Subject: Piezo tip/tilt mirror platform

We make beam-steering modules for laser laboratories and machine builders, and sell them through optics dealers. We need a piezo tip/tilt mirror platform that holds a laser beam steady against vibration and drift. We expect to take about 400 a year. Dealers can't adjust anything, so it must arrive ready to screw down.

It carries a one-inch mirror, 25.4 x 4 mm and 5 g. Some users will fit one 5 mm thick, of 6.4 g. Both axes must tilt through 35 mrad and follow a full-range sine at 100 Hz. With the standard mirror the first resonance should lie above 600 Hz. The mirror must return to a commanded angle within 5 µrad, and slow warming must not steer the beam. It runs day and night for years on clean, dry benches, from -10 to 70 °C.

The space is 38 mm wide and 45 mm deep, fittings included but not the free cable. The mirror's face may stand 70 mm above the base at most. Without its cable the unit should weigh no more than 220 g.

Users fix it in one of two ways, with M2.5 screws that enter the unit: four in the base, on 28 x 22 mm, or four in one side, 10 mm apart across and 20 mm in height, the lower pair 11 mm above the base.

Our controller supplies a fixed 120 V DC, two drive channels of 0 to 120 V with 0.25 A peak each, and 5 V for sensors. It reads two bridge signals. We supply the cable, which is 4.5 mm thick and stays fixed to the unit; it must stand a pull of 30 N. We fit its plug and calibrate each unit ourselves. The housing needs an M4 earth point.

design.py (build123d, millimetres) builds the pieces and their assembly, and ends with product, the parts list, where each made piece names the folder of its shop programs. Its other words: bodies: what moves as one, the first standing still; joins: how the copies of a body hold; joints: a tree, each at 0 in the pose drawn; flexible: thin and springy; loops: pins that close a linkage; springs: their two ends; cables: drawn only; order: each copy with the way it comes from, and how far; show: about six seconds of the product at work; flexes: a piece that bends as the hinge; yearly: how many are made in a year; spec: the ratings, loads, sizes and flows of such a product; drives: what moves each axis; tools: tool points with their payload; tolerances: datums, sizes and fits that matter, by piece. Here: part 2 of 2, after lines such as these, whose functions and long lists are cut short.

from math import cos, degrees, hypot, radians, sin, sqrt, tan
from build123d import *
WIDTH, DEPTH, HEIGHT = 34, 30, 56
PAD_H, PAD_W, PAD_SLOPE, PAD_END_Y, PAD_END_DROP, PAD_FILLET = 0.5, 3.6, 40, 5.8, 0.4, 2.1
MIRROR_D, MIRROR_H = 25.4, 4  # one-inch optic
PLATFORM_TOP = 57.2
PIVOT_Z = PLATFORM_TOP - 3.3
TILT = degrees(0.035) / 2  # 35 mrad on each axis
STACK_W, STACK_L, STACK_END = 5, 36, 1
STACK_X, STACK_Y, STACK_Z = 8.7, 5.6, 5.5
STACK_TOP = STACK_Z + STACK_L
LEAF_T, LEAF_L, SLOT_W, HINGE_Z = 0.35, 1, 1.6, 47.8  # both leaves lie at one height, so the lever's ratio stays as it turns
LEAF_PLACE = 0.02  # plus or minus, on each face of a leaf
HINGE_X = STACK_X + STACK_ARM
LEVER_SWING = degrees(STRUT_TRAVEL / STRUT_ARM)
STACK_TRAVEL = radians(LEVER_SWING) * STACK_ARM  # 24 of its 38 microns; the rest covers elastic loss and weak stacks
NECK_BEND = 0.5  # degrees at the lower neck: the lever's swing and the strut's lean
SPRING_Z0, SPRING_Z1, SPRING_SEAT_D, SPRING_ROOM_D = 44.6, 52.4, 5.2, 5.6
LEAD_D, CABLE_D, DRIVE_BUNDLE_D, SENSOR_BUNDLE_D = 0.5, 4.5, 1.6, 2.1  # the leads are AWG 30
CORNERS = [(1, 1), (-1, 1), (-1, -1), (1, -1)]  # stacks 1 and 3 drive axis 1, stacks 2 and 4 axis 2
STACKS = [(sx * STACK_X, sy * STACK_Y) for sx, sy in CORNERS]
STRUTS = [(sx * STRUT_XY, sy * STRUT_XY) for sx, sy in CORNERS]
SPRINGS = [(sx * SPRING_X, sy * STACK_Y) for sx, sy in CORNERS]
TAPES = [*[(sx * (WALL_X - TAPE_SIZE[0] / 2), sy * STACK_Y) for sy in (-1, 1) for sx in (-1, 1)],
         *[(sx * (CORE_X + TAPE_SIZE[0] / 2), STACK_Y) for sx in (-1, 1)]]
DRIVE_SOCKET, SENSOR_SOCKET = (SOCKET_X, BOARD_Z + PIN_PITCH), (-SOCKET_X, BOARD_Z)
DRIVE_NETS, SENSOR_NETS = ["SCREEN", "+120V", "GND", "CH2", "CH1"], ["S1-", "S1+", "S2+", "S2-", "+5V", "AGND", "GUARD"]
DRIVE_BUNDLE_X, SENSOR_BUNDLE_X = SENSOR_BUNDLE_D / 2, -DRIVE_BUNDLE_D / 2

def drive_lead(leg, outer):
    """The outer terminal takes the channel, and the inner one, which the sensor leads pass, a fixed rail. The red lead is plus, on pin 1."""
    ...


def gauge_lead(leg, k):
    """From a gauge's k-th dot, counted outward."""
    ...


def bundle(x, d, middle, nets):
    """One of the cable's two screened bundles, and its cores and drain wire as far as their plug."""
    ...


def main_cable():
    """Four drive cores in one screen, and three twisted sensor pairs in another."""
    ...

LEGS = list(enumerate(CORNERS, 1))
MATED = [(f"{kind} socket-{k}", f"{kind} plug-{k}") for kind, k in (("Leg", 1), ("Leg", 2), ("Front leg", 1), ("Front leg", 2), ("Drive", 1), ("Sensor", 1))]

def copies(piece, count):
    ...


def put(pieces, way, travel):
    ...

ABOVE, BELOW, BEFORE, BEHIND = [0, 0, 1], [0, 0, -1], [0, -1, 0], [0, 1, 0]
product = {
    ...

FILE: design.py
    "bodies": {
        "frame": ["Body-1"],
        "gimbal": ["Gimbal spring-1"],
        "platform": ["Platform-1", "Mirror-1"],
        **{f"stack end {k}": [f"Stack end-{k}"] for k, _ in LEGS},
        **{f"lever {k}": [f"Lever-{k}"] for k, _ in LEGS},
        **{f"strut {k}": [f"Strut-{k}"] for k, _ in LEGS},
    },
    "joins": [
        *[[f"Dome piece-{k}", f"Piezo stack-{k}", "glue"] for k, _ in LEGS],
        *[[f"Dome piece-{k}", "Body-1", "glue"] for k, _ in LEGS],
        *[[f"Strain gauge-{k}", f"Piezo stack-{k}", "glue"] for k, _ in LEGS],
        *[[f"Strut-{k}", f"Lever-{k}", "glue"] for k, _ in LEGS],
        ["Gimbal spring-1", "Platform-1", "glue"],
        ["Mirror-1", "Platform-1", "glue"],
        ["Cable sleeve-1", "Ferrule-1", "crimp"],
        *[[tape, "Body-1", "glue"] for tape in copies("Insulating tape", len(TAPES))],
        ["Window liner-1", "Body-1", "glue"],
        *[[header, "Solder board-1", "solder"] for header, _ in MATED],
        *[[housing, header, "snap"] for header, housing in MATED],
    ],
    "joints": [
        # The axes lie on the diagonals
        {"name": "axis 1", "type": "hinge", "on": "frame", "moves": "gimbal", "at": [0, 0, PIVOT_Z],
         "axis": [cos(radians(45)), -sin(radians(45)), 0], "range": [-TILT, TILT], "flexes": "Gimbal spring-1"},
        {"name": "axis 2", "type": "hinge", "on": "gimbal", "moves": "platform", "at": [0, 0, PIVOT_Z],
         "axis": [cos(radians(45)), sin(radians(45)), 0], "range": [-TILT, TILT], "flexes": "Gimbal spring-1"},
        *[{"name": f"stroke {k}", "type": "slide", "on": "frame", "moves": f"stack end {k}", "at": [*STACKS[k - 1], STACK_TOP - STACK_END],
           "axis": ABOVE, "range": [-STACK_TRAVEL, STACK_TRAVEL]} for k, _ in LEGS],
        *[{"name": f"hinge {k}", "type": "hinge", "on": "frame", "moves": f"lever {k}", "at": [sx * HINGE_X, sy * STACK_Y, HINGE_Z],
           "axis": [0, sx, 0], "range": [-LEVER_SWING, LEVER_SWING], "flexes": f"Lever-{k}"} for k, (sx, sy) in LEGS],
        *[{"name": f"neck {k}", "type": "hinge", "on": f"lever {k}", "moves": f"strut {k}", "at": [*STRUTS[k - 1], HINGE_Z],
           "axis": [0, sx, 0], "range": [-NECK_BEND, NECK_BEND], "flexes": f"Strut-{k}"} for k, (sx, _) in LEGS],
    ],
    "loops": [
        *[{"between": [f"strut {k}", "platform"], "at": [*STRUTS[k - 1], PIVOT_Z], "axis": ABOVE} for k, _ in LEGS],
        *[{"between": [f"stack end {k}", f"lever {k}"], "at": [*STACKS[k - 1], HINGE_Z], "axis": ABOVE} for k, _ in LEGS],
    ],
    "springs": [{"copy": f"Preload spring-{k}", "from": ["frame", [*SPRINGS[k - 1], SPRING_Z1]], "to": [f"lever {k}", [*SPRINGS[k - 1], SPRING_Z0]]} for k, _ in LEGS],
    # Each stack of a pair gives half of its axis's torque: rated is what is left at the ends of the range, and peak holds near its middle.
    # The speed is that of a full sine at 100 Hz, for which the payload asks 0.004 N m of the pair
    "drives": [{"joint": f"axis {2 - k % 2}", "by": [f"Piezo stack-{k}", f"Stack end-{k}"], "rated": 0.015, "peak": 0.09, "speed": 630, "brake": False} for k, _ in LEGS],
    "tools": [{"on": "Platform-1", "at": [0, 0, PLATFORM_TOP], "payload_kg": 0.0064}],
    # All rails come from the controller, through the cable's drive and sensor plugs to the solder board, and on through each leg's plug:
    #   +120V, fixed, 0.5 A peak, returned by GND: the top and the bottom of both pairs of stacks
    #   CH1, 0 to 120 V, 0.25 A peak: the midpoint of stacks 3 (upper) and 1 (lower), axis 1, by their red and black leads
    #   CH2, 0 to 120 V, 0.25 A peak: the midpoint of stacks 4 (upper) and 2 (lower), axis 2, likewise
    #   +5V, 20 mA, returned by AGND: the four gauge bridges, by their yellow and blue leads
    #   S1+ and S1-: gauges 1 and 3, joined crosswise, to sensor input 1; S2+ and S2-: gauges 2 and 4, to sensor input 2
    #   SCREEN: round the four drive cores, from the controller to the body, by the board's lower screw; the earth screw takes the protective conductor
    #   GUARD: round the three sensor pairs, from the controller to a plane of the board between its drive and its sensor tracks
    # The covers are earthed by their screws, which seat in bare countersinks. The controller limits each rail's current.
    # There is no brake or stop button: the controller ramps down,
    # the board's bleed resistors empty the stacks, and the platform returns to its middle.
    "cables": [
        *[drive_lead(leg, outer) for leg in range(len(CORNERS)) for outer in (0, 1)],
        *[gauge_lead(leg, k) for leg in range(len(CORNERS)) for k in range(4)],
        *bundle(DRIVE_BUNDLE_X, DRIVE_BUNDLE_D, DRIVE_SOCKET, DRIVE_NETS),
        *bundle(SENSOR_BUNDLE_X, SENSOR_BUNDLE_D, SENSOR_SOCKET, SENSOR_NETS),
        main_cable(),
    ],
    # The inner screws go in with threadlocker. Each leg is bonded and cured on the bench, in a fixture that keeps its stack and its strut square.
    # Each adjusting screw is run up to its dome piece, and a dial notes the free height of the strut's head. With the springs in and all stacks
    # at 60 V, the screw brings the head back to that height within 0.02; once the stacks are empty, epoxy locks screw and dome piece.
    # The struts' heads are bonded last, from above, with the stacks again at 60 V until the epoxy has set.
    # The earth screw is connected before the board goes in, and at 60 V an insulating guard from the bench covers all live parts
    "order": [
        {"put": ["Body-1"]},
        put(copies("Insulating tape", len(TAPES)), ABOVE, 40),
        put(["Window liner-1"], BEHIND, 25),
        {"group": "strain relief", "steps": [{"put": ["Ferrule-1"]}, put(["Cable sleeve-1"], BEHIND, 30)]},
        put(["@strain relief"], BEHIND, 25),
        put(["Set screw-1"], ABOVE, 22),
        {"group": "earth set", "steps": [{"put": ["Earth screw-1"]}, put(["Earth washer-1"], BEFORE, 10), put(["Lock washer-1"], BEFORE, 10)]},
        put(["@earth set"], BEHIND, 15),
        *[step for k, (_, sy) in LEGS for step in (
            {"group": f"leg {k}", "steps": [
                {"put": [f"Piezo stack-{k}", f"Stack end-{k}"]},
                put([f"Strain gauge-{k}"], [0, sy, 0], 10),
                put([f"Dome piece-{k}"], BELOW, 10),
                put([f"Lever-{k}"], ABOVE, 10),
                put([f"Strut-{k}"], ABOVE, 10)]},
            put([f"@leg {k}"], ABOVE, 55))],
        put(copies("Lever screw", 8), ABOVE, 20),
        put(copies("Adjusting screw", 4), BELOW, 10),
        {"group": "board", "steps": [{"put": ["Solder board-1"]}, put([header for header, _ in MATED], BEFORE, 10)]},
        put(["@board"], BEFORE, 20),
        put(copies("Board screw", 2), BEFORE, 20),
        put([housing for _, housing in MATED], BEFORE, 10),
        put(copies("Preload spring", 4), ABOVE, 15),
        put(["Guide frame-1"], ABOVE, 22),
        put(copies("Frame screw", 4), ABOVE, 20),
        {"group": "head", "steps": [{"put": ["Platform-1"]}, put(["Gimbal spring-1"], BELOW, 10)]},
        put(["@head"], ABOVE, 10),
        put(copies("Gimbal screw", 2), ABOVE, 10),
        put(["Front cover-1"], BEFORE, 20),
        put(copies("Cover screw", 8)[:4], BEFORE, 10),
        put(["Rear cover-1"], BEHIND, 25),
        put(copies("Cover screw", 8)[4:], BEHIND, 10),
        put(["Mirror-1"], ABOVE, 10),
    ],
    "show": [
        *[{"move": {axis: end * TILT}, "seconds": 0.6} for axis in ("axis 1", "axis 2") for end in (1, -1, 0)],
        *[{"move": {"axis 1": a * TILT, "axis 2": b * TILT}, "seconds": 0.5} for a, b in (*CORNERS, (0, 0))],
    ],
    "tolerances": {"Lever": {"features": [{"at": [x + s * LEAF_T / 2, 0, HINGE_Z], "place": LEAF_PLACE} for x in (STACK_X, HINGE_X) for s in (-1, 1)]}},
    "spec": {
        "grams": 190,
        "size": [WIDTH + PAD_H, None, PLATFORM_TOP + MIRROR_H],
        "volts": 120,  # direct current, from the controller's current-limited amplifiers
        "mates": [["Body-1", "M2.5"]],
    },
}
